Hi, I'd like us to bid for the parks and sports-ground tenders. Councils are giving up spraying, but they still have to keep their turf free of weeds. They need a robot weeder that roams the grass by itself, finds single weeds and kills them with light: no blade and no herbicide. Plan on 3,000 a year. These buyers keep machines for a long time and mend them in their own workshops, so the battery, wheels and electronics must come out with hand tools.

It works among paths, benches and beds. Keep it under 500 mm wide and 400 mm high, and let it turn right round on a path 1 m wide without tearing the turf. It should weigh no more than 20 kg, drive at 0.5 m/s or more, and run 1.7 hours on a charge before it docks itself. Slopes go up to 20 degrees, and it will meet them from every direction. With a 25 mm root under one wheel, the other three must stay on the ground. Without moving, it should reach any weed in a patch of ground 100 mm square.

It lives outdoors and gets hosed down, so the drives and the power electronics need IP56. The public will be standing next to it. The direct light has to stay under the machine and go out when somebody lifts it, and we'll have to show its class under IEC 60825-1. Anyone must be able to hit a stop on top, and that stop has to survive a 200 N push.

---

**What the slopes and roots ask for**

At the 20 kg limit the robot weighs 196 N. A slope of 20 degrees takes 196 × sin 20 = 67 N. I add 10 N for whatever closes the light in at the ground, so the wheels must pull 77 N plus rolling drag. For bumps I take three times a wheel's quarter share, about 150 N.

**Turning without tearing turf**

Four plain tyres that skid round are the simplest choice. At a friction of 0.6, each has 29 N of grip, and forcing the turn would take about 31 N a wheel. So the tyres spin and scrape at once, and the grass tears.

Two driven wheels in the middle with castors turn cleanly. But they carry about half the weight, and need a friction of 77 / 92 = 0.84 on the slope. Wet grass won't give that. With four driven wheels it is 0.42.

Omni wheels in front and plain tyres behind would hold the robot across a slope only at a friction of 67 / 92 = 0.73 or more, as two tyres carry half the weight. It would also turn about the rear axle, with the nose 635 mm away, and need a circle of 1.27 m.

So all four are driven omni wheels, with axles 390 mm apart. The robot turns about its middle, and the corners of the front lip, 446 mm out, sweep 892 mm. The price is that free rollers don't hold it sideways.

Each 200 mm wheel has two rows of eight barrel rollers, 32 mm thick and 46 mm long, staggered by 22.5 degrees. A roller touches for 12.8 degrees each side of its middle, and the other row takes over at 11.25. The treads are TPU over a nylon core, on 5 mm pins trapped between glass-filled nylon stars. One star moulding serves three times in each wheel.

**A motor in each hub**

Motors inside the body would need turning shafts through its sealed walls, and through a moving front axle. With the motor in the hub, only a cable crosses. A 66 mm outer-rotor motor gives 0.26 N m, far too little by itself, so a planetary stage of 10 to 1 follows: a sun of 12 teeth, planets of 54 and a ring of 120. The planet carrier stands still and the ring turns the hub.

- Torque: 0.26 × 10 × 0.94 = 2.4 N m, or 24 N at the rim and 96 N from four wheels. Peak is 6 N m.
- Speed: 57 rpm at the wheel is 0.6 m/s.
- Planets: three stand 40.0 mm apart and are 38.8 mm across. Four would stand 32.7 mm apart and collide.
- Teeth: at peak the ring passes 6 / 0.042 = 143 N, or 48 N a planet. With a form factor of 0.4, an acetal tooth 8 mm wide sees 48 / (8 × 0.7 × 0.4) = 21 MPa.

The hub runs on two 6001 bearings, one on the axle and one on the carrier's end plate. An O-ring and a shaft seal close it.

**Four wheels on the ground**

A rigid frame would lift a wheel over a root. The front axle is therefore a 25 mm aluminium bar that rocks on a 12 mm pin. A 25 mm root under one wheel asks for asin(25 / 370) = 3.9 degrees, or 4.2 when both wheels stand on their inner rows, 340 mm apart. Rubber buffers meet the bar at 4 degrees, and ribs under the tub stop it at 5. The outer rollers have then risen 17 mm and pass about 2 mm under the arch trim, so there is no room for more. The rear bar is screwed down.

**Aiming the beam**

Carrying the 340 g light source about on slides would take long sealed rails and a large opening. Two small mirrors on galvanometers do the same by turning 10 degrees each way, which bends the beam by 20. From 158 mm above the ground they cover 2 × 158.4 × tan 20 = 115 mm across, and 125 mm fore and aft.

The source takes 60 W and gives 20 W of light. The other 40 W go through an 8 mm aluminium plate into a finned sink with a fan underneath, outside the sealed room. How hot the source and the closed tub get in summer has to be worked out. The plate also carries the mirrors and a downward camera, so they keep their places relative to each other.

**Keeping the light in**

At a corner of the field the beam's edge lies 90 mm from its axis. A rubber skirt that reached the ground would catch on every root, so it ends 28 mm up, and a ring of strip brush closes the rest. The bristles stand 103 mm from the axis. The skirt flares out below the fan and the front axle. Three photoelectric switches, at the right, at the left and in front, look at the turf from 112 mm up with a range of 130 mm. Any of them cuts the light, so it goes out after 18 mm of straight lift.

**A sealed tub under a loose shell**

Sealing the large, curved shell would mean a long joint that is opened at each repair. Instead a tub of glass-filled polypropylene holds the electronics, and the shell only sheds rain. The lid presses a 3 mm cord into a groove 2.25 mm deep, a squeeze of a quarter. The shell is ASA for sun and weather. It stands on six towers whose screw slots point away from the middle, because the two plastics shrink differently.

**The stop**

A hinged red paddle, 68 mm wide, is easier to hit than a button. Magnets in it work two Hall switches, and either one drops the relay that feeds wheels and light. The dropped relay also shorts the motor supply, which brakes the wheels. Of a 200 N push, 114 N go down at the hinge and 86 N at the heel, through the key board into ribs of the tray below.

**Making 3,000 a year**

Body panels, tub and wheels are injection moulded: one pull direction, drafted walls, and in the tub ribs thinner than the walls they stand on. Each hub casting is needed 12,000 times, so these are die-cast in A380, and only seats, spigots, the O-ring's groove and holes are cut. The axle bars are sawn from stock and drilled in a jig. The light head's plate is laser-cut.

**Supply and cables**

The pack has 30 cells of 3.5 Ah, five side by side, and holds 21.6 V × 17.5 Ah = 378 Wh. Light, computer, mirrors, fan, sensors and lamps take about 95 W with everything on, which leaves 55 W for driving at an average of 150 W. Each motor's lead runs through its hollow axle, out under the bar and up through a gland, with slack at the rocking axle. Two contacts under the tail take the charge.

**Building and mending**

Motors go onto the bars, and the bars under the tub. The light head goes in from above, then the boards, and the battery from below. The head's skirt is 219 mm across and doesn't pass the 128 × 180 mm opening, so window and skirt follow from below. Lid, shell and wheels come last. Six screws free a wheel, six free the battery downwards, and six free the shell, whose lead is then unplugged and whose nose camera is unscrewed, as its lead runs into the tub.

**Check against the brief**

The changes still asked for here aren't in the model that follows; all of them must be made before its release.

- Width: met, about 450 mm. The steered wheels and brakes asked for below must stay under 500 too.
- Height: met, 363 mm over the lidar.
- Turning within 1 m: met on level ground, 892 mm about the middle. Wear on the turf is to be tested.
- Mass: the budget is 17.4 kg. The pieces may come nearer 18.5, inside 20; to be weighed. Whether the brakes and steering motors fit into the 1.5 kg left has to be worked out.
- Speed: met, 0.6 m/s.
- Slope, straight up or down: the drive has 96 N against 77 N plus rolling drag. That leaves 19 N, a tenth of the load on the wheels. Drag on turf is to be measured; if it is higher, the motors must be stronger. Grip is to be tested. There is no holding brake, so a parked robot can creep. Each hub needs a brake that springs shut without power, at some cost in width.
- Slope, sideways: missed. Only the turf resists the free rollers. The omni wheels must give way to plain tyres, each steered by its own motor, and smaller or closer in: turned 46.5 degrees to spin about the middle, today's would span 370 + 2 × (84 × sin 46.5 + 15 × cos 46.5 + 16) = 545 mm. The room, mass, turf wear and rock over a root have to be worked out.
- Root of 25 mm: met, at 4.2 of 5 degrees at most.
- Run time: met at that average. 24 cells of 3 Ah would hold 259 Wh and be empty after 259 / 150 = 1.7 hours. The pack of 30, worn by a fifth, still holds 302 Wh, and 302 - 1.7 × 150 leaves 47 Wh for the way back to the dock. Long climbs shorten it; to be tested. The new brakes and steering motors draw on that too, so what then remains for the way back has to be worked out.
- Patch of 100 mm square: met, 115 × 125 mm.
- Killing weeds: not shown. How long 20 W must rest on a weed is to be tested. Dry grass may catch fire, so the head needs a flame sensor, which isn't in the model yet.
- Roaming, finding weeds and docking: the sensors, computer and contacts are drawn; software and dock still have to be made and tested.
- IP56: to be tested, the key switch's seal above all. The key board lies outside the tub and carries both stop channels, so it is lacquered watertight and has sealed switches and plugs. Both channels are to be tested under the hose. Poured compound would stop the paddle short.
- Light: on level ground the direct beam lands inside the brush. Lifted by the left side, the brush rises there by 18 × 305 / 298 = 18 mm before the left switch acts; with the right one alone it would be 18 × 305 / 102 = 54 mm. Lifted by the nose, it rises in front by 18 × 392 / 467 = 15 mm; without the front switch it would be 18 × 392 / 195 = 36 mm. Over hollows, or before a switch acts, a gap opens under the bristles: missed. Scatter and class are to be measured. The brush must ride up and down on the turf, with switches all round it that cut the light before any side leaves the ground. A brush jammed with grass would rise unnoticed, so the three photoelectric switches stay to back them. The leak over hollows too narrow for it has to be measured.
- Stop at 200 N: to be tested, above all at the paddle's rear edge, where the heel takes the whole push. A push on the front 7 mm, ahead of the hinge, doesn't work it: the hinge must move to that edge.
- Hand tools: met for the battery, the wheels and the electronics, which lie under a lid with 20 screws. The rain sensor is held in the shell by a nut, since glue would keep it from coming out. Changing the fan means pushing the skirt aside or taking it off.
- Long life: not shown. Fatigue of the planets' teeth and, once the plain tyres and their steering are drawn, their wear and their strength under a 150 N bump have to be worked out.

design.py (build123d, millimetres) builds the pieces and their assembly, and ends with product, the parts list, where each made piece names the folder of its shop programs. Its other words: bodies: what moves as one, the first standing still; joins: how the copies of a body hold; joints: a tree, each at 0 in the pose drawn; stops: copies that meet at the end of a range; couples: gears, screws, belts and cables; rolls: how it runs on the floor; springs: their two ends; cables: drawn only; order: each copy with the way it comes from, and how far; show: about six seconds of the product at work; along: threaded on before the wire is fixed; yearly: how many are made in a year; spec: the ratings, loads, sizes and flows of such a product; drives: what moves each axis; tools: tool points with their payload. Part 1 of 4:

FILE: design.py
"""Weeder: four omni wheels with hub motors, and a light head that aims between the axles. +x is its left, -y is forward."""

import math
from collections import namedtuple
from functools import cache

from build123d import *


# ---------------------------------------------------------------- stance
WHEEL_R = 100
AXLE_Y = 195
OUTER_ROW_X = 200
ROW_GAP = 30
WHEEL_PHASE = 22
ROCK = 5  # front axle, each way: what the arches leave
DRAFT = 1

# ---------------------------------------------------------------- skin
WALL = 3
CORNER_R, SMALL_CORNER_R, RIB_ROOT_R = 1.5, 1.2, 1  # where the walls of a moulding meet
RECESS = 1.2  # lamps and panel lie this deep in the shell
BOND = 0.15
SEAL_T, COVER_T, LENS_T, TRIM_T = 2, 2.5, 2, 2.5
# Control points (x, z) of the half section at each y: from the crown over the shoulder ridge,
ROOF = {
    -450: [(20, 163), (50, 163), (75, 163), (95, 162), (110, 159), (122, 155), (135, 148)],
    -390: [(20, 195), (50, 195), (75, 194), (95, 193), (108, 192), (120, 190), (133, 184)],
    -330: [(20, 222), (45, 220), (70, 216), (95, 213), (114, 214), (124, 218), (135, 211)],
    -270: [(22, 247), (48, 245), (72, 239), (98, 230), (122, 233), (133, 239), (142, 229)],
    -210: [(25, 270), (60, 267), (86, 260), (106, 244), (127, 246), (138, 254), (148, 243)],
    -150: [(28, 290), (68, 285), (98, 277), (116, 252), (133, 248), (143, 254), (154, 241)],
    -90: [(30, 305), (75, 302), (108, 293), (125, 263), (141, 250), (152, 248), (161, 234)],
    -30: [(30, 314), (78, 312), (116, 304), (133, 273), (149, 255), (161, 250), (165, 232)],
    30: [(30, 315), (80, 313), (120, 305), (138, 274), (152, 257), (163, 252), (166, 233)],
    90: [(30, 311), (80, 310), (119, 302), (139, 276), (152, 260), (162, 257), (165, 240)],
    150: [(30, 312), (75, 311), (114, 303), (136, 280), (150, 268), (159, 267), (162, 254)],
    210: [(30, 312), (70, 311), (108, 301), (130, 282), (145, 275), (155, 274), (158, 260)],
    270: [(28, 293), (65, 290), (100, 279), (122, 266), (137, 260), (147, 259), (151, 244)],
    330: [(25, 250), (58, 247), (88, 238), (108, 227), (122, 219), (132, 214), (138, 201)],
}
# and on down the flank. Round the rear wheel the third point is the arch's crease, which fades out at half height, and the seventh is its lip
FLANK = {
    -450: [(153, 136), (167, 124), (174, 117), (181, 109), (189, 97), (193, 89), (197, 79), (201, 66), (204, 53), (206, 40)],
    -390: [(151, 172), (166, 159), (170, 155), (182, 139), (187, 130), (193, 114), (197, 99), (201, 79), (204, 60), (206, 40)],
    -330: [(150, 202), (164, 191), (173, 181), (180, 169), (186, 154), (190, 139), (194, 119), (198, 92), (201, 66), (203, 40)],
    -270: [(160, 219), (168, 214), (176, 207), (181, 197), (184, 183), (186, 167), (189, 139), (191, 118), (194, 83), (197, 40)],
    -210: [(163, 235), (175, 229), (181, 225), (185, 217), (186, 210), (188, 188), (190, 162), (192, 134), (195, 91), (198, 40)],
    -150: [(170, 231), (179, 225), (185, 219), (188, 211), (190, 200), (192, 180), (194, 154), (196, 124), (198, 92), (201, 40)],
    -90: [(174, 216), (182, 202), (188, 189), (191, 178), (193, 166), (195, 148), (196, 135), (198, 111), (200, 84), (203, 40)],
    -30: [(169, 203), (174, 176), (178, 156), (181, 141), (185, 126), (190, 109), (196, 91), (202, 73), (205, 56), (208, 40)],
    30: [(170, 194), (176, 168), (181, 156), (184, 144), (190, 129), (202, 113), (212, 98), (216, 82), (218, 62), (220, 40)],
    90: [(171, 221), (185, 209), (191, 205), (192, 196), (196, 181), (210, 169), (221, 158), (223, 140), (224, 90), (226, 40)],
    150: [(169, 250), (183, 246), (190, 244), (191, 236), (195, 226), (209, 221), (220, 214), (224, 194), (226, 120), (229, 40)],
    210: [(165, 258), (178, 256), (185, 255), (186, 247), (191, 239), (205, 235), (215, 229), (221, 209), (224, 130), (228, 40)],
    270: [(158, 239), (169, 235), (176, 234), (178, 226), (183, 218), (195, 215), (205, 209), (210, 189), (214, 120), (219, 40)],
    330: [(144, 193), (151, 188), (157, 184), (160, 176), (165, 167), (173, 160), (180, 150), (185, 130), (189, 85), (193, 40)],
}
BODY = {y: ROOF[y] + FLANK[y] for y in ROOF}
# Nose and tail from above (x, y), at the brow and at the foot
BROW_Z, FOOT_Z, PLAN_DRAFT = 158, 55, 2
NOSE = [(0, -440), (50, -436), (90, -426), (119, -411), (140, -393), (156, -367), (167, -335), (173, -308), (181, -280), (192, -253), (230, -180)]
NOSE_FOOT = [(0, -407), (43, -405), (83, -400), (115, -390), (136, -376), (156, -357), (176, -335), (187, -311), (197, -283), (206, -253), (237, -180)]
TAIL = [(252, 204), (224, 250), (190, 291), (136, 318), (67, 328), (0, 330)]
TAIL_FOOT = [(259, 208), (230, 255), (195, 297), (139, 325), (68, 335), (0, 337)]
TAIL_TOP = [(236, 184), (204, 222), (168, 258), (122, 294), (62, 314), (0, 318)]
# Lower edge of the shell (y, z)
BROW_EDGE = [(-470, 161), (-430, 164), (-395, 167), (-365, 169), (-335, 173), (-291, 178)]
FRONT_ARCH = [(-291, 178), (-250, 209), (-190, 222), (-133, 205), (-95, 168), (-71, 118), (-55, 66)]
SCOOP_FOOT = (-10, 70)
SCOOP_EDGE = [(-8, 78), (15, 88), (37, 102), (57, 119), (74, 137), (88, 153)]
REAR_ARCH = [SCOOP_EDGE[-1], (111, 182), (147, 210), (200, 227), (252, 216), (296, 176), (318, 125)]
SEAM = 0.4
# Lamps, roof cover and control panel from above (x, y)
BAND_UPPER = [(0, -425), (46, -419), (80, -405), (110, -386), (130, -361), (141, -333), (147, -306), (152, -273)]
BAND_LOWER = [(169, -278), (167, -308), (162, -334), (152, -365), (137, -390), (116, -408), (88, -422), (50, -432), (0, -436)]
LAMP_UPPER = [(72, -423), (88, -409), (108, -394), (126, -374), (138, -357), (152, -328), (166, -281)]
LAMP_FIELD = [(180, -281), (180, -445), (72, -445)]
ROOF_SEAL = [(0, -293), (22, -287), (44, -268), (66, -205), (79, -101), (87, -10), (88, 60)]
ROOF_SEAL_INNER = [(0, -268), (12, -264), (25, -252), (45, -195), (61, -97), (68, -9), (68, 42)]
ROOF_COVER = [(0, -281), (16, -277), (34, -260), (57, -197), (72, -97), (83, -9), (86, 58)]
COVER_BEAD, BEAD_BITE = (2, 3.5), 0.45  # between these distances from its edge, a bead squeezes the seal
ROOF_OPENING = [(25, -225), (55, -100), (55, -10), (42, 2)]
ROOF_SCREW, ROOF_SCREW_Z = (77, 49), 316
ROOF_WELL_Y, ROOF_WELL_Z = -247, 246
PANEL = [(110, 99), (107, 160), (92, 205), (55, 228), (0, 234)]
LAMP_AT, LAMP_TURN, LAMP_Z = (120, -394), 42, 170  # the LED bar under each lens
LAMP_BAR, LAMP_WINDOW, LAMP_EAR, LAMP_EAR_T = (36, 8, 5), (32, 7), (10, 14), 2
GATE_ROOM = 0.8  # beside a gate's vestige
# Arch and sill trim (y, z): round the front arch, along the sill, over the ledge's end and up the scoop's rear edge
TRIM_OUTER = [(-339, 86.5), (-326, 130), (-296, 181), (-252, 213), (-190, 226), (-131, 209), (-91, 171), (-66, 120), (-48, 72)]
TRIM_SILL = [(-8, 74.5), (53, 78.5), (58, 84), (74, 111), (90, 145)]
TRIM_FIN = [(93, 145), (83, 114), (72, 72)]
SILL_EDGE = [TRIM_FIN[-1], (0, 64), (-57, 61)]
TRIM_INNER = [SILL_EDGE[-1], (-74, 117), (-98, 166), (-134, 202), (-190, 219), (-248, 206), (-288, 176), (-312, 126), (-318, 86.5)]
TRIM_SCREWS, TRIM_BOSS_D, TRIM_PAD = [(-30, 68), (30, 71.5)], 6, (7, 0.8)

# ---------------------------------------------------------------- wheel house: both wells of one side, and the sill between them
HOUSE_T, HOUSE_GAP, HOUSE_DRAFT = 2.5, 0.4, 3
WELL_X, WELL_R = 142, 3  # the wall behind the wheels
# Each well (y, z), and the x at which it has that size
WELLS = [([(-327, 40), (-322, 86), (-313, 130), *FRONT_ARCH, (-48, 40)], 185), ([(64, 40), (74, 80), (84, 114), (95, 149), *REAR_ARCH[1:], (330, 40)], 215)]
WELL_FEET, HUB_WAY, HUB_WAY_RISE = (90, REAR_ARCH[-1][1]), 120, 14  # lower edges at nose and tail, and the way for a rocking hub
SILL_WALL, SILL_WALL_SLANT, SILL_WALL_START = (195, -10), 9, [(201, -55), -40]  # the scoop's floor from above: a point (x, y) and its angle
SILL_WALL_TOP = [(-70, 77), (-14, 81), (13, 92), (35, 106), (55, 123), (72, 141), (85, 155), (99, 172), (112, 172)]  # behind the shell
SILL_FOOT = [(-39, 61), (-33, 61)]  # its lowest edge (y, z), which takes the gate
LEDGE, LEDGE_T, LEDGE_GAP = [(-7, 76.5), (55, 80.5)], 2.2, 0.7  # its ends (y, z)
LEDGE_X, LEDGE_FALL = 220, 3  # it has that height at this x, and sheds rain by this angle
HANGERS, HANGER_W, HANGER_NOTCH = [(133, -AXLE_Y, 218), (133, AXLE_Y, 223)], 18, 5  # tabs that screw to the shell

# ---------------------------------------------------------------- nose
GRILLE = [(0, -413), (40, -411), (70, -407), (95, -401), (122, -387), (143, -366), (158, -338), (168, -311), (177, -284)]
GRILLE_RIBS = [39, 48, 57, 66, 75, 84, 92, 101, 109, 116, 123, 129, 135, 141, 146, 151, 155]
RIB_W, RIB_H = 1.8, 0.8
CHEEK_EDGE = [(141, 80), (174, 186)]
CHEEK_ROOT = [(-353, 103), (-302, 186)]  # the fold between grille and cheek ends blunt on this line (y, z)
FASCIA_FOOT = [(-450, 87), (-322, 86)]
FASCIA_BACK = [(-316, 124), (-291, 178)]
SHELF_Z = (89, 99)
SHELF_EDGE = [[(0, -428), (45, -425), (91, -418)], [(104, -432), (123, -425), (138, -405), (157, -371), (170, -340), (176, -312)]]
SHELF_ROOT = [[(0, -411), (45, -408), (88, -401)], [(100, -397), (113, -391), (128, -380), (146, -358), (160, -334), (168, -312)]]
LIP_EDGE = [[(0, -429), (45, -426), (90, -419)], [(103, -434), (124, -426), (139, -406), (159, -371), (176, -338), (186, -314)]]
LIP_INNER = [(168, -314), (150, -345), (122, -378), (90, -394), (45, -401), (0, -403)]
LIP_FOOT = [(-450, 83), (-405, 82), (-370, 76)]
LIP_END = [(-305, 68), (-316, 90)]
LIP_Z, LIP_T = 85.8, 2.6
EYE_Z, EYE_Y = 127, -411
EYE = [(0, 0), (18, 0), (28, 11), (31.5, 11), (32.8, 0), (32.6, -2), (30, -2), (29.3, 6.5), (27.8, 6.5), (19.3, -2.7), (0, -2.7)]
EYE_WINDOW = (21, 27)
NOSE_CAMERA_X, NOSE_CAMERA_Y = 23, -398  # its screws
UPPER_TABS, UPPER_TAB_Z = [(70, -388), (126, -356)], 158
LOWER_TABS, LOWER_TAB_Z = [(44, -392), (99, -380)], 101
TAB_T = 3

# ---------------------------------------------------------------- roof
LIDAR_Y, LIDAR_Z = -10, 320.1
LIDAR_BODY, LIDAR_HEAD = (43, 44, 29), (40, 14)
LIDAR_EAR, LIDAR_EAR_T = (26, -10), 2.5
RAIN_Y, RAIN_Z = 92, 310.5
RAIN_SEAT_Z, RAIN_NUT = 307, (6, 10, 5.2)  # the shell is flat under the sensor's head and over its nut
KEYS, KEY_D, KEY_TOP = [(60, 140), (60, 184)], 22, 313.6
PLUNGER_Z = 5.25  # a key's plunger ends 0.2 over its switch
PILOT_LAMPS, PILOT_LAMP_Y, PILOT_LAMP_TOP = [-15, -5, 5, 15], 124, 312
PCB_T, PCB_R, KEY_BOARD_R = 1.6, 3, 9
KEY_BOARD, CONSOLE_Y, KEY_BOARD_TOP = (156, 98), 162, 298
CONSOLE_SCREWS = [(47, 120), (72, 162), (47, 204)]
TRAY_Z, TRAY_RIM, TRAY_T = 284.5, 301, 2.5
TRAY_RIBS_Y = (141, 193)  # under the paddle's trunnions and heel
TRAY_WINDOWS, TRAY_WINDOW = [(0, 122), (0, 202)], (56, 14)
TRAY_DRAINS, TRAY_DRAIN_D = [(41, 147), (41, 187)], 5  # in the corners between the ribs, for the rain that passes the paddle
PADDLE_W, PADDLE_Y, PADDLE_T = 68, (134, 197), 2.4
PADDLE_TOP = [(130, 314), (165, 322), (201, 323)]
TRUNNION_D, TRUNNION_Y, TRUNNION_Z = 6, 141, 301.1
PADDLE_TAB, PADDLE_TAB_Z, PADDLE_SWING = 7, 304.2, 5
SPRING_Y, SPRING_TOP, SPRING_D, SPRING_WIRE = 168, 308, 9, 0.9
MAGNET, MAGNET_AT, MAGNET_Z = (3, 2), (8, 187), 304.5  # one over each Hall switch: 8 mT at rest, 97 pressed

# ---------------------------------------------------------------- omni wheel: z runs outward from a row's middle plane
ROLLERS = 8
ROLLER_R, ROLLER_L, ROLLER_GROOVES = 16, 46, 6
ROLLER_PITCH_R = WHEEL_R - ROLLER_R
GROOVE_W, GROOVE_DEPTH = 2.2, 1.8
CORE_D, CORE_L, CORE_BORE = 10, 47, 5.2  # wet nylon has room to swell between the spokes
CORE_FINS, FIN_R, FIN_L, FIN_T = 8, 11.5, 39, 1.8
ROLLER_PIN = (5, 60)
SPOKE = [(65, 6), (69, 3.6), (72, 3.5), (92.4, 12), (94.5, 7)]
SPOKE_T = 4.5
RING_R, RING_BORE_R, RING_WALL = 67, 49.4, 2.4
TIE_R, TIES = 61.5, 8
FACE_RIM_Z, FACE_DISH_Z, FACE_T = 16.5, 11.5, 2.5
CAP_R, CAP_CROWN_R, CAP_Z, CAP_T = 45, 29, 23, 2.2
CAP_SCREW_R, CAP_SCREWS, CAP_PHASE = 38, 6, 40

# ---------------------------------------------------------------- hub motor: z runs outward from the beam's end
BEAM_END = 133
ROW_Z = OUTER_ROW_X - BEAM_END
HUB_FACE_Z = ROW_Z + FACE_DISH_Z - FACE_T
MODULE, SUN_TEETH, PLANET_TEETH, PLANETS = 0.7, 12, 54, 3
RING_TEETH = SUN_TEETH + 2 * PLANET_TEETH
RATIO = RING_TEETH / SUN_TEETH
SHIFT, BACKLASH = 0.3, 0.08
PLANET_R = MODULE * (SUN_TEETH + PLANET_TEETH) / 2
GEAR_Z, GEAR_W, RING_D = 57, 8, 90
AXLE_D, AXLE_BORE, AXLE_Z = 12, 6, (-33, 28)
AXLE_FLAT, FLAT_Z = 5, (-26, -3)
LEAD_D, LEAD_SEAL, LEAD_SEAL_FREE_D = 5, (8, 6), 8.6
COLLAR_D, COLLAR_Z = 15.5, (17, 19)
PRESS, RING_PRESS = 0.04, 0.1
SLIP_R = AXLE_D / 2 - 0.01  # g6: the hub bearings' inner rings stand still, and slide on
END_FLOAT = 0.3  # of hub and rotor, so that no stack of castings preloads their bearings
HUB_BEARING, HUB_BEARING_Z = (12, 28, 8), (9, 72)  # 6001
ROTOR_BEARING, ROTOR_BEARING_Z = (6, 15, 5), (40, 50.5)  # 696
HUB_SEAT_R, ROTOR_SEAT_R = HUB_BEARING[1] / 2 - 0.01, ROTOR_BEARING[1] / 2 - 0.006  # N7
FLOATING_SEAT_R = ROTOR_BEARING[1] / 2 + 0.01  # G7
JOURNAL_D, ROTOR_HUB_BORE = 6.004, 5.975  # k5 for the bearings; the rotor hub holds three times the motor's peak torque on it
HUB_SHOULDER_R, ROTOR_SHOULDER_R = 11, 6
HUB_WALL_R = (46.1, 45.3, 44)  # inside: behind the spigot, before the ring gear, behind it
CAN_WALL_R = 34.6
SHAFT_SEAL, SHAFT_SEAL_Z = (12, 22, 5), 3
COVER_Z, FLANGE_Z, FLANGE_R, SPIGOT_D = 11, (14, 20), 55, 93
COVER_SCREW_R, COVER_SCREWS, COVER_RIBS = 51.5, 6, 12
ORING, ORING_Z, ORING_GROOVE = (90.5, 1.5), 16.8, (90.6, 2)
PLATE_Z, PLATE_R, CAN_D = (20.5, 23.5), 43, 70
CAN_SCREW_R, CAN_FLOOR_Z = 39.5, (50.5, 53.5)
HALL_Z, HALL_R, HALL_SCREW_R, HALL_T = 26, (13.5, 32), 22, 1
STATOR_Z, STATOR_D, STATOR_BORE, STATOR_TEETH = (32.5, 42.5), 57, 22, 12
ROTOR_Z, ROTOR_D, YOKE_D, MAGNET_D = (30, 48), 66, 62, 58
POST_R, END_PLATE_Z, END_PLATE_R = 28, (65.5, 68.5), 33
PLANET_PIN, NEEDLE_D, PLANET_BORE = (4, 18), 8, 7.91

# ---------------------------------------------------------------- chassis: all of it
BEAM = 25
SET_SCREWS_X, CABLE_X = (8, 22), 84
PIVOT_D, BUSH_D, BUSH_FLANGE, BUSH_L = 12, 14, (20, 1), 12
BRACKET_L, BRACKET_T, BRACKET_GAP, BRACKET_FOOT, BRACKET_SCREW_X = 70, 5, 27.4, 86, 24
BEAM_SCREWS_X = (20, 56)
PIVOT_RIB_H, PIVOT_RIB_X = 12, 111
BUFFER, BUFFER_TOUCH = (15, 8), 4  # the beam meets a buffer at this angle, and squeezes it over the rest of its rock
ROCK_STOP_X, ROCK_STOP = 110, (2.2, 30)  # a rib under the tub ends the rock before a wheel meets its arch
FLOOR_Z, FLOOR_T, RIM_Z, TUB_DRAFT = 126, 3, 186, 1.5
FLOOR_TOP = FLOOR_Z + FLOOR_T
TUB_W, TUB_Y, TUB_R = 239, (-292, 272), 32  # at the rim
FLANGE_W, FLANGE_T, FLANGE_LIP = 18, 4.5, 10
CORD_D, CORD_OUT, CORD_GROOVE = 3, 1, (3.8, 2.25)
LID_SCREW_OUT, LID_SCREWS_Y, LID_SCREWS_X = 13, range(-250, 231, 80), (-80, 0, 80)
LID_T, DOME_W, DOME_Y, DOME_Z = 3, 222, (-228, 260), 224
TOWER_OUT, TOWER_X, TOWER_SLOT = 27, 70, (7, 4.5)  # the slots point away from the middle: shell and tub shrink unlike
TOWERS = [(TOWER_X, TUB_Y[0] - TOWER_OUT, 196), (TUB_W / 2 + TOWER_OUT, 0, 228), (TOWER_X, TUB_Y[1] + TOWER_OUT, 232)]
SUMP, SUMP_Y, SUMP_Z, SUMP_MOUTH = (192, 116), 106, 74, (152, 78)
HATCH, HATCH_T, HATCH_SCREWS = (186, 110), 3, [(84, 28), (84, -28), (-84, 28), (-84, -28), (0, 47), (0, -47)]
HATCH_R, SUMP_MOUTH_R = 9, 6
TUB_GATE, GATE_NOTCH, GATE_NOTCH_R = (25, 52), (10, 7), 2  # from the bay's middle; the gasket is notched round it, whichever way it lies
GASKET_T, SQUEEZED = 2, 1.4  # closed-cell foam; pads round the screws set its squeeze
GASKET_PAD, GASKET_HOLE = 7.5, 8.5
WASHER_T, WASHER_SQUEEZED = 1, 0.8
HATCH_Z = SUMP_Z - SQUEEZED
BATTERY, BATTERY_Z = (116, 70, 97), 75
BATTERY_PAD, PAD_SQUEEZED = (100, 20, 3), 2
STRAP_W, STRAP_T, STRAP_FOOT_Z, STRAP_SCREW_X, STRAP_END = 20, 1.5, 84, 68.5, 75
MOTOR_GLAND = (90, 245)
FAN_GLAND, CAMERA_GLAND = (98, 0), (0, -272)
MAIN_SWITCH, SWITCH_DEPTH = (0, 256), 24  # under the tail, where a hand finds it
LIFT_SENSORS, SENSOR_DEPTH = [(-98, 0), (98, 26), (-45, -272)], 24  # right, left and front: they look down at the turf
LID_GLAND, LID_VENT = (0, 237), (0, -190)
CONTACT, CONTACT_HEAD, CONTACT_STUD, CONTACT_RELIEF = (28, 256), (15.5, 12), (5, 16), (1.9, 2)
CONTACT_NUT, LUG_T, LUG_L = 4.7, 0.8, 15
LUG_Z = FLOOR_TOP + CONTACT_NUT  # the lug is clamped between two nuts, so no plastic or rubber can slacken it
BOARD_Z = 141
MAIN_BOARD, MAIN_BOARD_Y, MAIN_SCREWS = (132, 76), 206, (61, 33)
DRIVER_BOARD, DRIVER_AT, DRIVER_SCREWS = (42, 58), (92, 201), (16.5, 24.5)
COMPUTER, COMPUTER_Y, COMPUTER_Z, COMPUTER_SCREWS = (100, 80), -216, 145, (45, 35)
COOLER_Y, COOLER_Z, RADIO_CARD = -8, (10, 30), (22, 30, 2.4)  # on the computer's carrier; the card is an M.2 2230
RECEIVER_D, RECEIVER_Y, RECEIVER_Z, RECEIVER_SCREWS = 110, 106, 203, (35, 35)

# ---------------------------------------------------------------- treatment head: all of it
HEAD, HEAD_Y, HEAD_T, HEAD_MOUTH = (160, 210), -64, 8, (128, 180)
HEAD_R, HEAD_MOUTH_R = 8, 12
HEAD_Z = FLOOR_TOP + SQUEEZED
HEAD_TOP = HEAD_Z + HEAD_T
HEAD_SCREWS = [(72, y) for y in (-97, -32, 32, 97)]
BEAM_Y, BEAM_HIGH, MIRROR_GAP, MIRROR_SWING = -92, 20, 14, 10
BEAM_OPENING, BEAM_OPENING_R = (27, 39), 4  # a beam of 4 passes at 20 degrees both ways, and sweeps 115 by 133 of ground
EYE_HOLE, DOWN_CAMERA_X, DOWN_CAMERA_SCREW = 22, 30, 19
HEAD_THREAD, UNIT_FOOT = 4.8, 4
WINDOW_D, WINDOW_T, WINDOW_GAP = 90, 3, 1.2
SKIRT_R, SKIRT_KNEE_Z = (59, 68), 82  # at the collar and at the knee: it flares out below the fan and the front beam
SKIRT_Z, SKIRT_T, SKIRT_FLANGE = 28, 2, 6.7
BRUSH_R, BRUSH_T, BRUSH_TRIM = 105, 3.2, SKIRT_Z + SKIRT_T  # its bristles stand round the beam's whole field, and reach the ground
BRUSH_BACK, BRUSH_BACK_R = (5, 6), 2
BRUSH_CATCH, BRUSH_PLAY = 0.8, 0.2  # a lip of the skirt's rim closes under each side of the brush's back
SKIRT_RIM = (BRUSH_BACK[0] + 2 * SKIRT_T, BRUSH_BACK[1] + BRUSH_PLAY + 2 * SKIRT_T)
CLAMP_R, CLAMP_T, CLAMP_SCREW_R, CLAMP_SCREWS = (41, 56), 2.5, 51, 8
CLAMP_SPACER = (3.2, 5, 6)
GALVO_D, GALVO_L, GALVO_REACH = 14, 32, 14
MIRROR, MIRROR_FREE = (11, 1, 19), 8  # free of its shaft this far each way: the beam walks 5 along the second mirror
BLOCK_X, BLOCK_FOOT, BLOCK_SCREWS, BLOCK_DOWELS = (-26, 11), (-44, 6), (-19, 5), (-11, -3)
BLOCK_T, BLOCK_START, BLOCK_HOLES_Y, BLOCK_DOWEL_D = 14, 16, -37, 3.02
BLOCK_SLOT = 4  # the second dowel stands in a slot this long, and only sets the angle
LASER, LASER_Y, LASER_SCREWS = (40, 80, 40), -12, (24, 32)
SINK, SINK_FINS, SINK_BASE, SINK_FIN_T = (100, 48, 24), 9, 4, 1.8
FAN, FAN_T, FAN_SCREWS = 40, 12, 16
SERVO_BOARD, SERVO_AT, SERVO_SCREWS = (40, 56), (42, -6), (16, 24)

# ---------------------------------------------------------------- sockets on the boards, from each board's middle
MAIN_SOCKETS = {"battery": (-22, -20), "charger": (24, 31), "wheel 1": (59, -14), "wheel 2": (-59, -14), "wheel 3": (59, 12), "wheel 4": (-59, 12), "light": (-20, -31),
                "mirrors": (44, -32), "computer": (-44, -32), "shell": (0, 31), "fan": (29, -32), "receiver": (-20, 32), "switch": (-44, 32),
                "lift right": (-44, -4), "lift left": (44, 31), "lift front": (-30, 8)}
DRIVER_SOCKETS = {"supply": (0, -22), "motor": (0, 12)}
KEY_SOCKETS = {"main": (0, 40), "lidar": (-12, -40), "rain": (14, -40), "left lamp": (20, 40), "right lamp": (-20, 40)}
SOCKET_HIGH, HALL_PADS_X = 7, 17


# ================================================================ shapes that many pieces share
def slope(degrees):
    return math.tan(math.radians(degrees))


def polar(radius, degrees):
    return radius * math.cos(math.radians(degrees)), radius * math.sin(math.radians(degrees))


def both(half):
    """Each place, and its twin across the centre plane."""
    return [(side * p[0], *p[1:]) for p in half for side in (1, -1)]


def flipped(run):
    return [(-u, v) for u, v in reversed(run)]


def across(run):
    """A curve that starts or ends on the centre plane, continued through it."""
    return flipped(run)[:-1] + run if run[0][0] == 0 else run + flipped(run)[1:]


def mitres(points, closed):
    """At each corner of a chain, the shift that moves both its sides by 1 to the left."""
    sides = [(Vector(b) - Vector(a)).normalized() for a, b in zip(points, points[1:] + points[:1])]
    if not closed:
        sides[-1] = sides[-2]
    normals = [Vector(-s.Y, s.X) for s in sides]
    before = [normals[-1] if closed else normals[0]] + normals[:-1]
    return [(a + b) / (1 + a.dot(b)) for a, b in zip(before, normals)]


def outline(runs, inset=0.0):
    """A closed wire through runs of points: a run is a spline, and lines close the gaps between runs."""
    points = list(dict.fromkeys(p for run in runs for p in run))
    turning = sum(a[0] * b[1] - a[1] * b[0] for a, b in zip(points, points[1:] + points[:1]))
    moved = {p: Vector(p) + m * math.copysign(1, turning) * inset for p, m in zip(points, mitres(points, True))}
    edges = []
    for run, following in zip(runs, runs[1:] + runs[:1]):
        if len(run) > 2:
            edges.append(Edge.make_spline([moved[p] for p in run]))
        elif len(run) == 2:
            edges.append(Edge.make_line(moved[run[0]], moved[run[1]]))
        if run[-1] != following[0]:
            edges.append(Edge.make_line(moved[run[-1]], moved[following[0]]))
    return Wire(edges)


def corners(points):
    return [[p] for p in points]


def prism(runs, start, end, inset=0.0, draft=0.0, true_at=None, plane=Plane.XY):
    """The outline drawn from start to end along the plane's normal. It narrows by the draft on its way, and has its own size at true_at."""
    true_at = start if true_at is None else true_at
    way = math.copysign(slope(draft), (end - start) * draft)
    return Solid.make_loft([plane.offset(h) * outline(runs, inset + (h - true_at) * way) for h in (start, end)], ruled=True)


FRONT_VIEW = Plane.XZ  # (x, z), its normal points forward
ON_FLOOR = (Align.CENTER, Align.CENTER, Align.MIN)


def rod(x, y, z0, z1, d):
    return Solid.make_cylinder(d / 2, abs(z1 - z0), Plane((x, y, min(z0, z1))))


def post(x, y, root, tip, d, draft=0.6):
    """A drafted boss or core pin, d across at its tip."""
    high = abs(tip - root)
    return Solid.make_cone(d / 2 + high * slope(draft), d / 2, high, Plane((x, y, root), z_dir=(0, 0, tip - root)))


def cored(x, y, mouth, floor, d):
    """The hole that a core pin leaves: d across at half its depth."""
    return post(x, y, mouth, floor, d - abs(floor - mouth) * slope(0.6))


def slab(w, l, r, z0, z1, draft=0.0, at=(0, 0)):
    """A rounded rectangle, w by l at z0, that narrows by the draft on its way to z1."""
    with BuildPart() as block:
        with BuildSketch(Plane.XY.offset(z0)):
            with Locations(at):
                RectangleRounded(w, l, r) if r else Rectangle(w, l)
        extrude(amount=abs(z1 - z0), dir=(0, 0, math.copysign(1, z1 - z0)), taper=draft)
    return block.part


def rib(a, b, root, tip, t, draft=0.6):
    """A drafted rib from a to b, t thick at its tip."""
    run, lean = Vector(b) - Vector(a), abs(tip - root) * slope(draft)
    shape = slab(run.length + 2 * lean, t + 2 * lean, 0, root, tip, draft)
    return shape.moved(Location((Vector(a) + Vector(b)) / 2, (0, 0, math.degrees(math.atan2(run.Y, run.X)))))


def rooted(features, wall):
    """Ribs and bosses that run on a radius into the wall at that height."""
    blended = []
    for feature in features:
        box, margin = feature.bounding_box(), 2 * RIB_ROOT_R + 1
        with BuildPart() as foot:
            add(slab(box.size.X + margin, box.size.Y + margin, 0, wall, wall + math.copysign(0.3, wall - box.center().Z), at=tuple(box.center())[:2]))
            add(feature)
            fillet(level(foot, wall).inner_wires()[0].edges(), RIB_ROOT_R)
        blended.append(foot.part)
    return blended


def turned(profile):
    """A half section (r, z), revolved about z."""
    with BuildPart() as piece:
        with BuildSketch(Plane.XZ):
            Polygon(*profile, align=None)
        revolve(axis=Axis.Z)
    return piece.part


def ring(inner_d, outer_d, z0, z1):
    return turned([(inner_d / 2, z0), (outer_d / 2, z0), (outer_d / 2, z1), (inner_d / 2, z1)])


def level(builder, z):
    """The largest flat face at that height."""
    return max((f for f in builder.faces().filter_by(Plane.XY) if abs(f.center().Z - z) < 0.01), key=lambda f: f.area)


def round_corners(sketch, points, radius):
    fillet([v for v in sketch.vertices() if any(math.dist((v.X, v.Y), p) < 0.01 for p in points)], radius)


def circle(radius, count, start=0):
    return [polar(radius, start + k * 360 / count) for k in range(count)]


def four(x, y, at=(0, 0)):
    return [(at[0] + i * x, at[1] + j * y) for i in (1, -1) for j in (1, -1)]


PITCH = {3: 0.5, 4: 0.7, 5: 0.8}
PILOT = {2.9: 2.3, 3.9: 3.1}  # cored holes for thread-forming screws
INSERT_HOLE = {4: 4.9, 5: 5.85}  # drafted holes for heat-set inserts: no wider than the insert's core at their mouth
CLEARANCE = {3: 3.4, 4: 4.4}
LEAD_IN = 0.4
UP, DOWN = (0, 0, 1), (0, 0, -1)
Bore = namedtuple("Bore", "at along d depth tap tap_depth ream", defaults=(0, 0, 0))


def tapped(at, along, size, thread, depth=None):
    """A tapped hole, drilled two pitches deeper than its thread."""
    return Bore(at, along, round(size - PITCH[size], 2), depth or thread + 2 * PITCH[size], size, thread)


def bores(holes):
    """What drills, taps and reamers take out."""
    cuts = []
    for h in holes:
        r, wide, deep = h.d / 2, (h.tap or h.ream) / 2, h.tap_depth or h.depth - 0.5
        lead_in = [(wide + LEAD_IN, 0), (wide, LEAD_IN)] if h.ream else [(wide, 0)]
        mouth = [*lead_in, (wide, deep), (r, deep)] if wide else [(r, 0)]
        cuts.append(Plane(h.at, z_dir=h.along) * turned([(0, 0), *mouth, (r, h.depth), (0, h.depth + r * slope(31))]))
    return cuts


def involute_gear(teeth, shift, thinner, addendum=1.0, dedendum=1.25, start=0.0):
    """The outline of a 20 degree spur gear, with a tooth at the start angle."""
    pitch_r, press = MODULE * teeth / 2, math.radians(20)
    base, root, tip = pitch_r * math.cos(press), pitch_r + MODULE * (shift - dedendum), pitch_r + MODULE * (shift + addendum)
    roll = lambda r: math.tan(a := math.acos(min(base / r, 1))) - a
    half = lambda r: math.degrees((MODULE * (math.pi / 2 + 2 * shift * math.tan(press)) - thinner) / 2 / pitch_r + roll(pitch_r) - roll(r))
    low = max(base, root)
    radii, edges = [low, (low + tip) / 2, tip], []
    for k in range(teeth):
        a, following = (start + 360 * n / teeth for n in (k, k + 1))
        rising, falling = ([polar(r, a + way * half(r)) for r in radii] for way in (-1, 1))
        edges += [Edge.make_three_point_arc(*rising), Edge.make_line(rising[2], falling[2]), Edge.make_three_point_arc(*falling[::-1])]
        gap = [falling[0], polar(root, a + half(low)), polar(root, following - half(low)), polar(low, following - half(low))][(root == low):4 - (root == low)]
        edges += [Edge.make_line(p, q) for p, q in zip(gap, gap[1:])]
    return Face(Wire(edges))


# ================================================================ the skin
@cache
def body(depth):
    """The lofted body, taken that far under its outer face."""
    stations, wires = list(BODY), []
    for k, y in enumerate(stations):
        ahead, behind = stations[max(k - 1, 0)], stations[min(k + 1, len(stations) - 1)]
        points, first, last = (flipped(BODY[s]) + BODY[s] for s in (y, ahead, behind))
        poles = []
        for p, m, a, b in zip(points, mitres(points, False), first, last):
            rise = (Vector(b) - Vector(a)).dot(m.normalized()) / (behind - ahead)
            q = Vector(p) - m * depth * math.hypot(1, rise)
            poles.append(Vector(q.X, y, q.Y if p != points[0] and p != points[-1] else p[1]))
        knots = [0, 0, 0, *range(len(poles) - 2), *[len(poles) - 3] * 3]
        wires.append(Wire([Edge.make_bspline(poles, knots, 3), Edge.make_line(poles[-1], poles[0])]))
    return Solid.make_loft(wires)


@cache
def plan(depth):
    """Nose and tail, seen from above."""
    levels = [(FOOT_Z, NOSE_FOOT, TAIL_FOOT, 0), (BROW_Z, NOSE, TAIL, 0), (340, NOSE, TAIL_TOP, (340 - BROW_Z) * slope(PLAN_DRAFT))]
    return Solid.make_loft([Plane.XY.offset(z) * outline([across(nose), across(tail)], depth + lean) for z, nose, tail, lean in levels], ruled=True)


@cache
def skin(depth):
    """The body between nose and tail."""
    with BuildPart() as whole:
        add(body(depth))
        add(plan(depth), mode=Mode.INTERSECT)
    return whole.part


def underside():
    """All that lies below the shell's lower edge, which is notched for the trim's front boss."""
    (y, z), r, (front, low), (rear, high) = TRIM_SCREWS[0], TRIM_BOSS_D / 2 + 0.6, FRONT_ARCH[-1], SCOOP_FOOT
    edge = lambda at: (at, low + (high - low) * (at - front) / (rear - front))
    sill = corners([edge(y - r - 1), (y - r, z + r), (y + r, z + r), edge(y + r + 1), SCOOP_FOOT])
    return prism([BROW_EDGE, FRONT_ARCH, *sill, SCOOP_EDGE, REAR_ARCH, *corners([(400, REAR_ARCH[-1][1]), (400, 0), (-470, 0)])], -280, 280, plane=Plane.YZ)


def layer(region, top, bottom, of=body):
    """What a region cuts from the skin between two depths."""
    with BuildPart() as sheet:
        add(region)
        add(of(top), mode=Mode.INTERSECT)
        add(of(bottom), mode=Mode.SUBTRACT)
    return sheet.part


# ================================================================ shell and what is fixed to it
def band_region(inset):
    return prism([across(BAND_UPPER), across(BAND_LOWER)], 150, 260, inset)


def lamp_region(inset):
    return prism([LAMP_UPPER, *corners(LAMP_FIELD)], 140, 270, inset)


def panel_region(inset):
    return prism([across(PANEL)], 270, 330, inset)


def paddle_opening():
    return slab(PADDLE_W + 1.4, PADDLE_Y[1] - PADDLE_Y[0] + 2, 5, 307, 330, at=(0, sum(PADDLE_Y) / 2))


def key_guides():
    return [post(x, y, 330, KEY_BOARD_TOP, KEY_D + 0.4) for x, y in both(KEYS)]


def sleeve(x, y, tip, root, d, bore):
    """A boss that hangs from the skin, cored up to it; the bore has its size where the screw or insert sits."""
    return post(x, y, root, tip, d) - cored(x, y, tip, root, bore - (root - tip - 8) * slope(0.6))


def roof_well(wall):
    wide = 10 + 2 * wall
    return slab(wide, wide, 2 + wall, 265, ROOF_WELL_Z - wall, 2, (0, ROOF_WELL_Y))


def fascia_bosses():
    return [sleeve(x, y, UPPER_TAB_Z + TAB_T, 215, 10, INSERT_HOLE[4]) for x, y in both(UPPER_TABS)]


def hanger_bosses():
    return [sleeve(x, y, z, z + 62, 10, INSERT_HOLE[4]) for x, y, z in both(HANGERS)]


LAMPS = [Pos(side * LAMP_AT[0], LAMP_AT[1], LAMP_Z) * Rot(0, 0, side * LAMP_TURN) for side in (1, -1)]
LAMP_SCREWS = [tuple((place * Pos(*ear)).position)[:2] for place in LAMPS for ear in both([LAMP_EAR])]
LAMP_TOP = LAMP_Z + LAMP_BAR[2]


def shell_fittings():
    """Bosses and ribs on the shell's inner face, all."""
    top = 320
    fittings = [sleeve(x, y, z, z + 45, 10, INSERT_HOLE[4]) for x, y, z in both(TOWERS)]
    fittings += fascia_bosses() + hanger_bosses()
    fittings += [sleeve(x, y, LAMP_TOP, 200, 6, PILOT[2.9]) for x, y in LAMP_SCREWS]
    fittings += [sleeve(x, y, KEY_BOARD_TOP, top, 6.5, PILOT[2.9]) for x, y in both(CONSOLE_SCREWS)]
    fittings += [post(x, y, top, KEY_BOARD_TOP + 1.5, KEY_D + 4.4) for x, y in both(KEYS)]
    fittings += [post(x, y, top, 301, 6.5) for x, y in both([ROOF_SCREW])]
    fittings += [post(0, RAIN_Y, top, RAIN_SEAT_Z, 13), roof_well(COVER_T), rib((-10, PADDLE_Y[1] + 4.5), (10, PADDLE_Y[1] + 4.5), top, PADDLE_TAB_Z + PADDLE_T, 2)]
    for x in (PADDLE_W / 2 + 3.5, -PADDLE_W / 2 - 3.5):
        notch = slab(10, TRUNNION_D + 0.4, 0, KEY_BOARD_TOP - 1, TRUNNION_Z + TRUNNION_D / 2 + 0.2, 0.6, (x, TRUNNION_Y))
        fittings.append(rib((x, TRUNNION_Y - 7), (x, TRUNNION_Y + 7), top, KEY_BOARD_TOP, 2) - notch)
    return fittings


def shell_holes():
    hatch = prism(corners(ROOF_OPENING + flipped(ROOF_OPENING)), 240, 330, draft=-DRAFT, true_at=290)
    holes = [hatch, rod(0, RAIN_Y, 300, 330, 6.4), slab(18.6, 8.6, 4.2, RAIN_Z, 330, at=(0, RAIN_Y)), roof_well(0), rod(0, ROOF_WELL_Y, 240, ROOF_WELL_Z, 3.3)]
    holes += [paddle_opening(), *key_guides(), slab(2 * PILOT_LAMPS[-1] + 6, 5, 2, 305, 330, at=(0, PILOT_LAMP_Y))]
    holes += [rod(x, y, 300, 330, PILOT[2.9]) for x, y in both([ROOF_SCREW])]
    return holes + [place * slab(*LAMP_WINDOW, 3, 0, 30) for place in LAMPS]


def make_shell():
    with BuildPart() as room:
        add(skin(WALL))
        add(shell_fittings(), mode=Mode.SUBTRACT)
    with BuildPart() as recesses:
        add([band_region(0), panel_region(0), slab(8, 2 * GATE_ROOM, 0.5, 150, 200, at=BAND_LOWER[-1])])
        add(body(RECESS), mode=Mode.SUBTRACT)
    with BuildPart() as shell:
        add(skin(0))
        add(underside(), mode=Mode.SUBTRACT)
        add(recesses.part, mode=Mode.SUBTRACT)
        add(room.part, mode=Mode.SUBTRACT)
        add(shell_holes(), mode=Mode.SUBTRACT)
        add([boss.split(Plane.XY.offset(BROW_EDGE[-1][1]), Keep.BOTTOM) for boss in fascia_bosses()])
        add([boss.split(Plane.XY.offset(REAR_ARCH[3][1] + 3), Keep.BOTTOM) for boss in hanger_bosses()])
    return shell.part


LENS_FACES = (RECESS - BOND - LENS_T, RECESS - BOND)


def make_light_band():
    with BuildPart() as region:
        add(band_region(BOND))
        add([lamp_region(-BOND), lamp_region(-BOND).mirror(Plane.YZ)], mode=Mode.SUBTRACT)
        add([slab(8, 2 * GATE_ROOM, 0, 140, 270, at=at) for at in both([(LAMP_UPPER[-1][0] + 4, LAMP_UPPER[-1][1])])], mode=Mode.SUBTRACT)
    return layer(region.part, *LENS_FACES)


@cache
def make_left_lamp():
    """A smoked lens, black while the LED bar under it is off."""
    return layer(band_region(BOND) & lamp_region(0), *LENS_FACES)


def make_right_lamp():
    return mirror(make_left_lamp(), Plane.YZ)


def make_control_panel():
    with BuildPart() as region:
        add(panel_region(BOND))
        add([paddle_opening(), *(rod(x, y, 305, 330, KEY_D + 0.6) for x, y in both(KEYS)), *(rod(x, PILOT_LAMP_Y, 305, 330, 3.05) for x in PILOT_LAMPS)], mode=Mode.SUBTRACT)
    return layer(region.part, *LENS_FACES)


def make_roof_seal():
    """A soft strip, bonded to the shell; the screwed cover presses a bead into it. It only sheds rain: the sealed room is the tub."""
    with BuildPart() as region:
        add(prism([across(ROOF_SEAL)], 200, 340))
        add(prism([across(ROOF_SEAL_INNER)], 200, 340), mode=Mode.SUBTRACT)
        add([slab(7.5, 7.5, 3, 200, 340, at=at) for at in both([ROOF_SCREW])], mode=Mode.SUBTRACT)
    return layer(region.part, -SEAL_T, 0)


LIDAR_SCREWS = both([(LIDAR_EAR[0], LIDAR_Y + LIDAR_EAR[1])])


def make_roof_cover():
    with BuildPart() as room:
        add(body(-SEAL_T))
        add([post(x, y, 325, 308, 6.5) for x, y in LIDAR_SCREWS] + [sleeve(0, ROOF_WELL_Y, ROOF_WELL_Z, 265, 7, PILOT[2.9])], mode=Mode.SUBTRACT)
        add([slab(6.5, 6.5, 2.5, ROOF_SCREW_Z, 305, DRAFT, at) - body(0) for at in both([ROOF_SCREW])], mode=Mode.SUBTRACT)  # feet through the seal
        outer, inner = (prism([across(ROOF_COVER)], 200, 340, inset) for inset in COVER_BEAD)
        add(outer - inner - body(BEAD_BITE - SEAL_T), mode=Mode.SUBTRACT)
    with BuildPart() as cover:
        add(prism([across(ROOF_COVER)], 200, 340))
        add(body(-SEAL_T - COVER_T), mode=Mode.INTERSECT)
        add(slab(2 * LIDAR_EAR[0] + 10, LIDAR_BODY[1] + 2, 6, 310, LIDAR_Z, 3, (0, LIDAR_Y)))
        add([post(x, y, 305, ROOF_SCREW_Z, 8, 3) for x, y in both([ROOF_SCREW])])
        add(room.part, mode=Mode.SUBTRACT)
        add([rod(x, y, 300, 330, 3.3) for x, y in both([ROOF_SCREW])] + [cored(x, y, 322, 306, PILOT[2.9]) for x, y in LIDAR_SCREWS], mode=Mode.SUBTRACT)
        add(rod(0, LIDAR_Y, 300, 330, 10), mode=Mode.SUBTRACT)  # the lidar's lead
    return cover.part


def sideways(runs, start, end, inset=0.0, draft=0.0, true_at=None):
    """An outline (y, z) drawn along x."""
    return prism(runs, start, end, inset, draft, true_at, Plane.YZ)


def sill_x(y):
    return SILL_WALL[0] + (y - SILL_WALL[1]) * slope(SILL_WALL_SLANT)


def behind_sill(depth):
    """All that lies so far behind the scoop's floor, or further. At its front end the floor turns out to the well's rim."""
    (x, y), turn = SILL_WALL_START
    return prism(corners([(x, -110), (x, y), (sill_x(turn), turn), (sill_x(130), 130), (100, 130), (100, -110)]), 10, 200, depth)


def ledge_z(x, y):
    (y0, z0), (y1, z1) = LEDGE
    return z0 + (z1 - z0) * (y - y0) / (y1 - y0) + (LEDGE_X - x) * slope(LEDGE_FALL)


def along_x(shape):
    """What is built along z at (y, z), laid along x."""
    return Plane.YZ * shape


def trim_step(depth, gap=LEDGE_GAP):
    """That gap behind the ledge, the trim steps in from the skin to the scoop's floor."""
    def section(x):
        wider = (x - LEDGE_X) * slope(HOUSE_DRAFT)
        ends = (LEDGE[1][0] + gap - wider, 120 + wider)
        return Plane.YZ.offset(x) * outline(corners([*((y, ledge_z(x, y) - TRIM_T - BOND - depth) for y in ends), *((y, 170 + wider) for y in ends[::-1])]))
    return Solid.make_loft([section(x) for x in (190, 250)], ruled=True) - behind_sill(depth)


@cache
def make_left_trim():
    with BuildPart() as back:
        add(skin(-BOND) - trim_step(-BOND))
        for y, z in TRIM_SCREWS:
            tip = sill_x(y) + TRIM_PAD[1]
            add(along_x(post(y, z, tip + 22, tip, TRIM_BOSS_D) - cored(y, z, tip, tip + 14, PILOT[2.9])), mode=Mode.SUBTRACT)
    with BuildPart() as trim:
        add(sideways([TRIM_OUTER, *corners(TRIM_SILL), TRIM_FIN, [SILL_EDGE[1]], TRIM_INNER], 155, 235, draft=DRAFT, true_at=200))
        add(skin(-BOND - TRIM_T) - trim_step(-BOND - TRIM_T, -5), mode=Mode.INTERSECT)
        add(back.part, mode=Mode.SUBTRACT)
    return trim.part


def make_right_trim():
    return mirror(make_left_trim(), Plane.YZ)

@cache
def wells(wall):
    """The room for both left wheels, grown by a wall."""
    rooms = []
    for arch, true_at in WELLS:
        with BuildPart() as room:
            add(sideways([arch], 250, WELL_X - wall, -wall, HOUSE_DRAFT, true_at))
            fillet(room.faces().sort_by(Axis.X)[0].edges().sort_by(SortBy.LENGTH)[-1], WELL_R + wall)
        rooms.append(room.part)
    return rooms


def sill_field():
    """The sill's wall from the side, continued downward."""
    return sideways(corners([*SILL_WALL_TOP, (SILL_WALL_TOP[-1][0], 50), (SILL_WALL_TOP[0][0], 50)]), 250, 170, draft=HOUSE_DRAFT, true_at=200)


def hanger(x, y, z):
    """A tab behind a well, notched for a screw at x, y."""
    with BuildPart() as plate:
        add(along_x(slab(HANGER_W, TAB_T + 0.1, 0, WELL_X - 1, x - 6, 0.6, (y, z - TAB_T / 2))))
        add([rod(x, y, z - 5, z + 2, HANGER_NOTCH), prism(corners([(x, y - HANGER_NOTCH / 2), (x, y + HANGER_NOTCH / 2), (x - 8, y + HANGER_NOTCH / 2 + 0.3), (x - 8, y - HANGER_NOTCH / 2 - 0.3)]), z - 5, z + 2)], mode=Mode.SUBTRACT)
    return plate.part


def ledge():
    """A flat rib from the scoop's floor out to the skin."""
    def section(x):
        ends = [(y + way * (x - LEDGE_X) * slope(HOUSE_DRAFT), z) for (y, z), way in zip(LEDGE, (1, -1))]
        top, under = [(y, ledge_z(x, y)) for y, _ in ends], [(y, z - LEDGE_T + (x - LEDGE_X) * slope(0.6)) for y, z in ends]
        return Plane.YZ.offset(x) * outline(corners(top + under[::-1]))
    return (Solid.make_loft([section(x) for x in (185, 235)], ruled=True) - behind_sill(HOUSE_T / 2)) & skin(0)


@cache
def make_left_wheel_house():
    lower_edge = [(-360, WELL_FEET[0]), (-AXLE_Y, WELL_FEET[0]), (-AXLE_Y + 10, SILL_EDGE[1][1]), *SILL_FOOT, *SILL_EDGE[1::-1], (AXLE_Y - 10, SILL_EDGE[0][1]), (AXLE_Y, WELL_FEET[1]), (360, WELL_FEET[1])]
    with BuildPart() as house:
        add(wells(HOUSE_T))
        add(sill_field() - behind_sill(HOUSE_T))
        fillet(house.edges(Select.NEW).sort_by(SortBy.LENGTH)[-1], CORNER_R)
        add(sill_field() - behind_sill(0), mode=Mode.SUBTRACT)
        add(skin(WALL + HOUSE_GAP), mode=Mode.INTERSECT)
        add(ledge())
        fillet(house.edges(Select.NEW).sort_by(SortBy.LENGTH)[-2:], RIB_ROOT_R)
        add(wells(0), mode=Mode.SUBTRACT)
        add(sideways(corners([*lower_edge, (360, 0), (-360, 0)]), 120, 250, draft=DRAFT, true_at=200), mode=Mode.SUBTRACT)
        for y in (-AXLE_Y, AXLE_Y):
            add(along_x(slab(HUB_WAY, 2 * HUB_WAY, HUB_WAY / 2 - 1, WELL_X - 6, WELL_X + 4, at=(y, WHEEL_R + HUB_WAY_RISE - HUB_WAY / 2))), mode=Mode.SUBTRACT)
        add([hanger(*at) for at in HANGERS])
        for y, z in TRIM_SCREWS:
            add(along_x(ring(CLEARANCE[3], TRIM_PAD[0], sill_x(y) - HOUSE_T - TRIM_PAD[1], sill_x(y) + TRIM_PAD[1]).moved(Pos(y, z))))
            add(along_x(rod(y, z, sill_x(y) - 2 * HOUSE_T, sill_x(y) + HOUSE_T, CLEARANCE[3])), mode=Mode.SUBTRACT)
    return house.part


def make_right_wheel_house():
    return mirror(make_left_wheel_house(), Plane.YZ)


def wings(half):
    """A middle curve with a wing at each end."""
    return [flipped(half[1]), across(half[0]), half[1]]


@cache
def nose(depth):
    """Grille, cheeks and shelf as one block, taken that far under its face."""
    back = corners([(177, -270), (-177, -270)])
    cheek = prism(corners([*CHEEK_EDGE, (215, 186), (215, 80)]), 260, 450, depth, 3, 370, FRONT_VIEW)
    shelf = [(80, SHELF_EDGE, depth), (SHELF_Z[0] - 0.9 * depth, SHELF_EDGE, depth), (SHELF_Z[1] - 0.9 * depth, SHELF_ROOT, depth)]
    with BuildPart() as block:
        add([cheek, cheek.mirror(Plane.YZ)])
        if depth:
            add(sideways(corners([*CHEEK_ROOT, (-265, CHEEK_ROOT[1][1]), (-265, CHEEK_ROOT[0][1])]), -210, 210))
        add(plan(depth), mode=Mode.INTERSECT)
        add(prism([across(GRILLE), *back], 78, 190, depth))
        add(Solid.make_loft([Plane.XY.offset(z) * outline(wings(runs), inset) for z, runs, inset in shelf], ruled=True))
    return block.part


def grille_y(x):
    curve = Edge.make_spline(across(GRILLE))
    return curve.intersect(Axis((x, 0, 0), (0, 1, 0)))[0].Y


def tab(x, y, z):
    """A tab behind the grille, with a notch for a screw at x, y."""
    with BuildPart() as plate:
        add(prism(corners([(x - 7, z), (x + 7, z), (x + 7, z + TAB_T), (x - 7, z + TAB_T)]), 420, -y - 6, draft=0.5, true_at=-y, plane=FRONT_VIEW))
        add(prism([across(GRILLE), *corners([(177, -270), (-177, -270)])], z - 2, z + 6, WALL / 2), mode=Mode.INTERSECT)
        add([rod(x, y, z - 2, z + 6, 4.2), prism(corners([(x - 2.1, y), (x + 2.1, y), (x + 2.4, y + 8), (x - 2.4, y + 8)]), z - 2, z + 6)], mode=Mode.SUBTRACT)
    return plate.part


def fascia_side():
    top = [(y, z - SEAM) for y, z in BROW_EDGE]
    return prism([top, *corners([FASCIA_BACK[0], *FASCIA_FOOT[::-1]])], -230, 230, plane=Plane.YZ)


EYE_PLANE = Plane((0, EYE_Y, EYE_Z), x_dir=(1, 0, 0), z_dir=(0, -1, 0))


def make_fascia():
    flutes = []
    for x in GRILLE_RIBS + [-x for x in GRILLE_RIBS]:
        (x0, y0), (x1, y1) = ((u, grille_y(u)) for u in (x - RIB_W / 2, x + RIB_W / 2))
        flutes.append(prism(corners([(x0, y0 + 1), (x0, y0 - RIB_H), (x1, y1 - RIB_H), (x1, y1 + 1)]), SHELF_Z[0] + 4, 185))
    with BuildPart() as fascia:
        add(nose(0))
        add(flutes)
        add(nose(WALL), mode=Mode.SUBTRACT)
        add(fascia_side(), mode=Mode.INTERSECT)
        add(EYE_PLANE * rod(0, 0, -8, 20, 62), mode=Mode.SUBTRACT)
        add(EYE_PLANE * turned(EYE))
        add(EYE_PLANE * slab(*EYE_WINDOW, 3, -5, 3), mode=Mode.SUBTRACT)
        for x in (NOSE_CAMERA_X, -NOSE_CAMERA_X):
            add(EYE_PLANE * (post(x, 0, 5.5, EYE_Y - NOSE_CAMERA_Y, 6) - cored(x, 0, -16, -0.5, PILOT[2.9]) - turned(EYE[:3] + [(0, 11)])))
        add([tab(x, y, UPPER_TAB_Z) for x, y in both(UPPER_TABS)] + [tab(x, y, LOWER_TAB_Z) for x, y in both(LOWER_TABS)])
    return fascia.part


def make_front_lip():
    runs = wings(LIP_EDGE) + corners([(186, -290), (-186, -290)])
    with BuildPart() as room:
        add(prism(runs, LIP_Z - LIP_T, 60, LIP_T, -DRAFT))
        fillet(room.faces().sort_by(Axis.Z)[-1].edges(), SMALL_CORNER_R)
    with BuildPart() as lip:
        add(prism(runs, LIP_Z, 66, draft=DRAFT))
        add(room.part, mode=Mode.SUBTRACT)
        add(prism(corners([*LIP_FOOT, *LIP_END, (-450, 90)]), -200, 200, plane=Plane.YZ), mode=Mode.INTERSECT)
        add(prism([across(LIP_INNER), *corners([(-168, -280), (168, -280)])], 60, 90), mode=Mode.SUBTRACT)
        for x, y in both(LOWER_TABS):
            add(slab(12, 22, 5, LIP_Z, LIP_Z - LIP_T, at=(x, y - 5)))
            add(post(x, y, LIP_Z, LOWER_TAB_Z, 8) - cored(x, y, LOWER_TAB_Z, LIP_Z, PILOT[3.9]))
    return lip.part


def paddle_block(depth, foot):
    size = (PADDLE_W - 2 * depth, PADDLE_Y[1] - PADDLE_Y[0] - 2 * depth)
    with BuildPart() as block:
        add(slab(*size, 4.5 - depth, foot, 330, 2, (0, sum(PADDLE_Y) / 2)))
        with BuildSketch(Plane.YZ):
            with BuildLine():
                crown = ThreePointArc(*[(y, z - depth) for y, z in PADDLE_TOP])
                Polyline(crown @ 1, (PADDLE_TOP[2][0], 290), (PADDLE_TOP[0][0], 290), crown @ 0)
            make_face()
        extrude(amount=PADDLE_W, both=True, mode=Mode.INTERSECT)
        fillet(block.faces().sort_by(Axis.Z)[-1].edges(), SMALL_CORNER_R if depth else 1.5)
    return block.part


def paddle_underside():
    """All that lies below the paddle's rim. The rim rises from the trunnions, so that its heel meets the board at the end of the swing."""
    rise = slope(PADDLE_SWING - math.degrees(math.asin((TRUNNION_Z - KEY_BOARD_TOP) / (PADDLE_Y[1] - TRUNNION_Y))))
    rim_line = [(y, TRUNNION_Z + (y - TRUNNION_Y) * rise) for y in (100, PADDLE_Y[1])]
    return prism(corners([*rim_line, (PADDLE_Y[1] + PADDLE_TAB, PADDLE_TAB_Z), (260, PADDLE_TAB_Z), (260, 250), (100, 250)]), -80, 80, plane=Plane.YZ)


def make_stop_paddle():
    foot = TRUNNION_Z - 1
    with BuildPart() as room:
        add(paddle_block(PADDLE_T, foot))
        spring_seat = [post(0, SPRING_Y, 325, SPRING_TOP, SPRING_D + 0.4), post(0, SPRING_Y, SPRING_TOP, SPRING_TOP - 4, SPRING_D - 2.4)]
        add(spring_seat[0].fuse(spring_seat[1]) - cored(0, SPRING_Y, 300, 325, 4), mode=Mode.SUBTRACT)
        add([sleeve(x, y, MAGNET_Z, 325, 5.6, 2.2) - rod(x, y, MAGNET_Z, MAGNET_Z + MAGNET[1], MAGNET[0] + 0.15) for x, y in both([MAGNET_AT])], mode=Mode.SUBTRACT)
    with BuildPart() as paddle:
        add(paddle_block(0, foot))
        add(slab(24, PADDLE_TAB + 1, 0, foot, PADDLE_TAB_Z + PADDLE_T, 2, (0, PADDLE_Y[1] + (PADDLE_TAB - 1) / 2)))
        add(room.part, mode=Mode.SUBTRACT)
        add(paddle_underside(), mode=Mode.SUBTRACT)
        for side in (1, -1):
            axis = Plane((side * (PADDLE_W / 2 - 1.5), TRUNNION_Y, TRUNNION_Z), z_dir=(side, 0, 0))
            add(axis * (rod(0, 0, 0, 8, TRUNNION_D)))
    return paddle.part


def make_key():
    r, high = KEY_D / 2, KEY_TOP - KEY_BOARD_TOP
    with BuildPart() as key:
        with BuildSketch(Plane.XZ):  # the plunger ends just over its switch
            Polygon((0, high), (r - 1.3, high), (r - 0.3, high - 1), (r, 1.5), (r + 2.5, 1.5), (r + 2.5, 0), (r - 1.4, 0), (r - 1.7, high - 1.5), (2.2, high - 1.5), (2, PLUNGER_Z), (0, PLUNGER_Z), align=None)
        revolve(axis=Axis.Z)
    return key.part
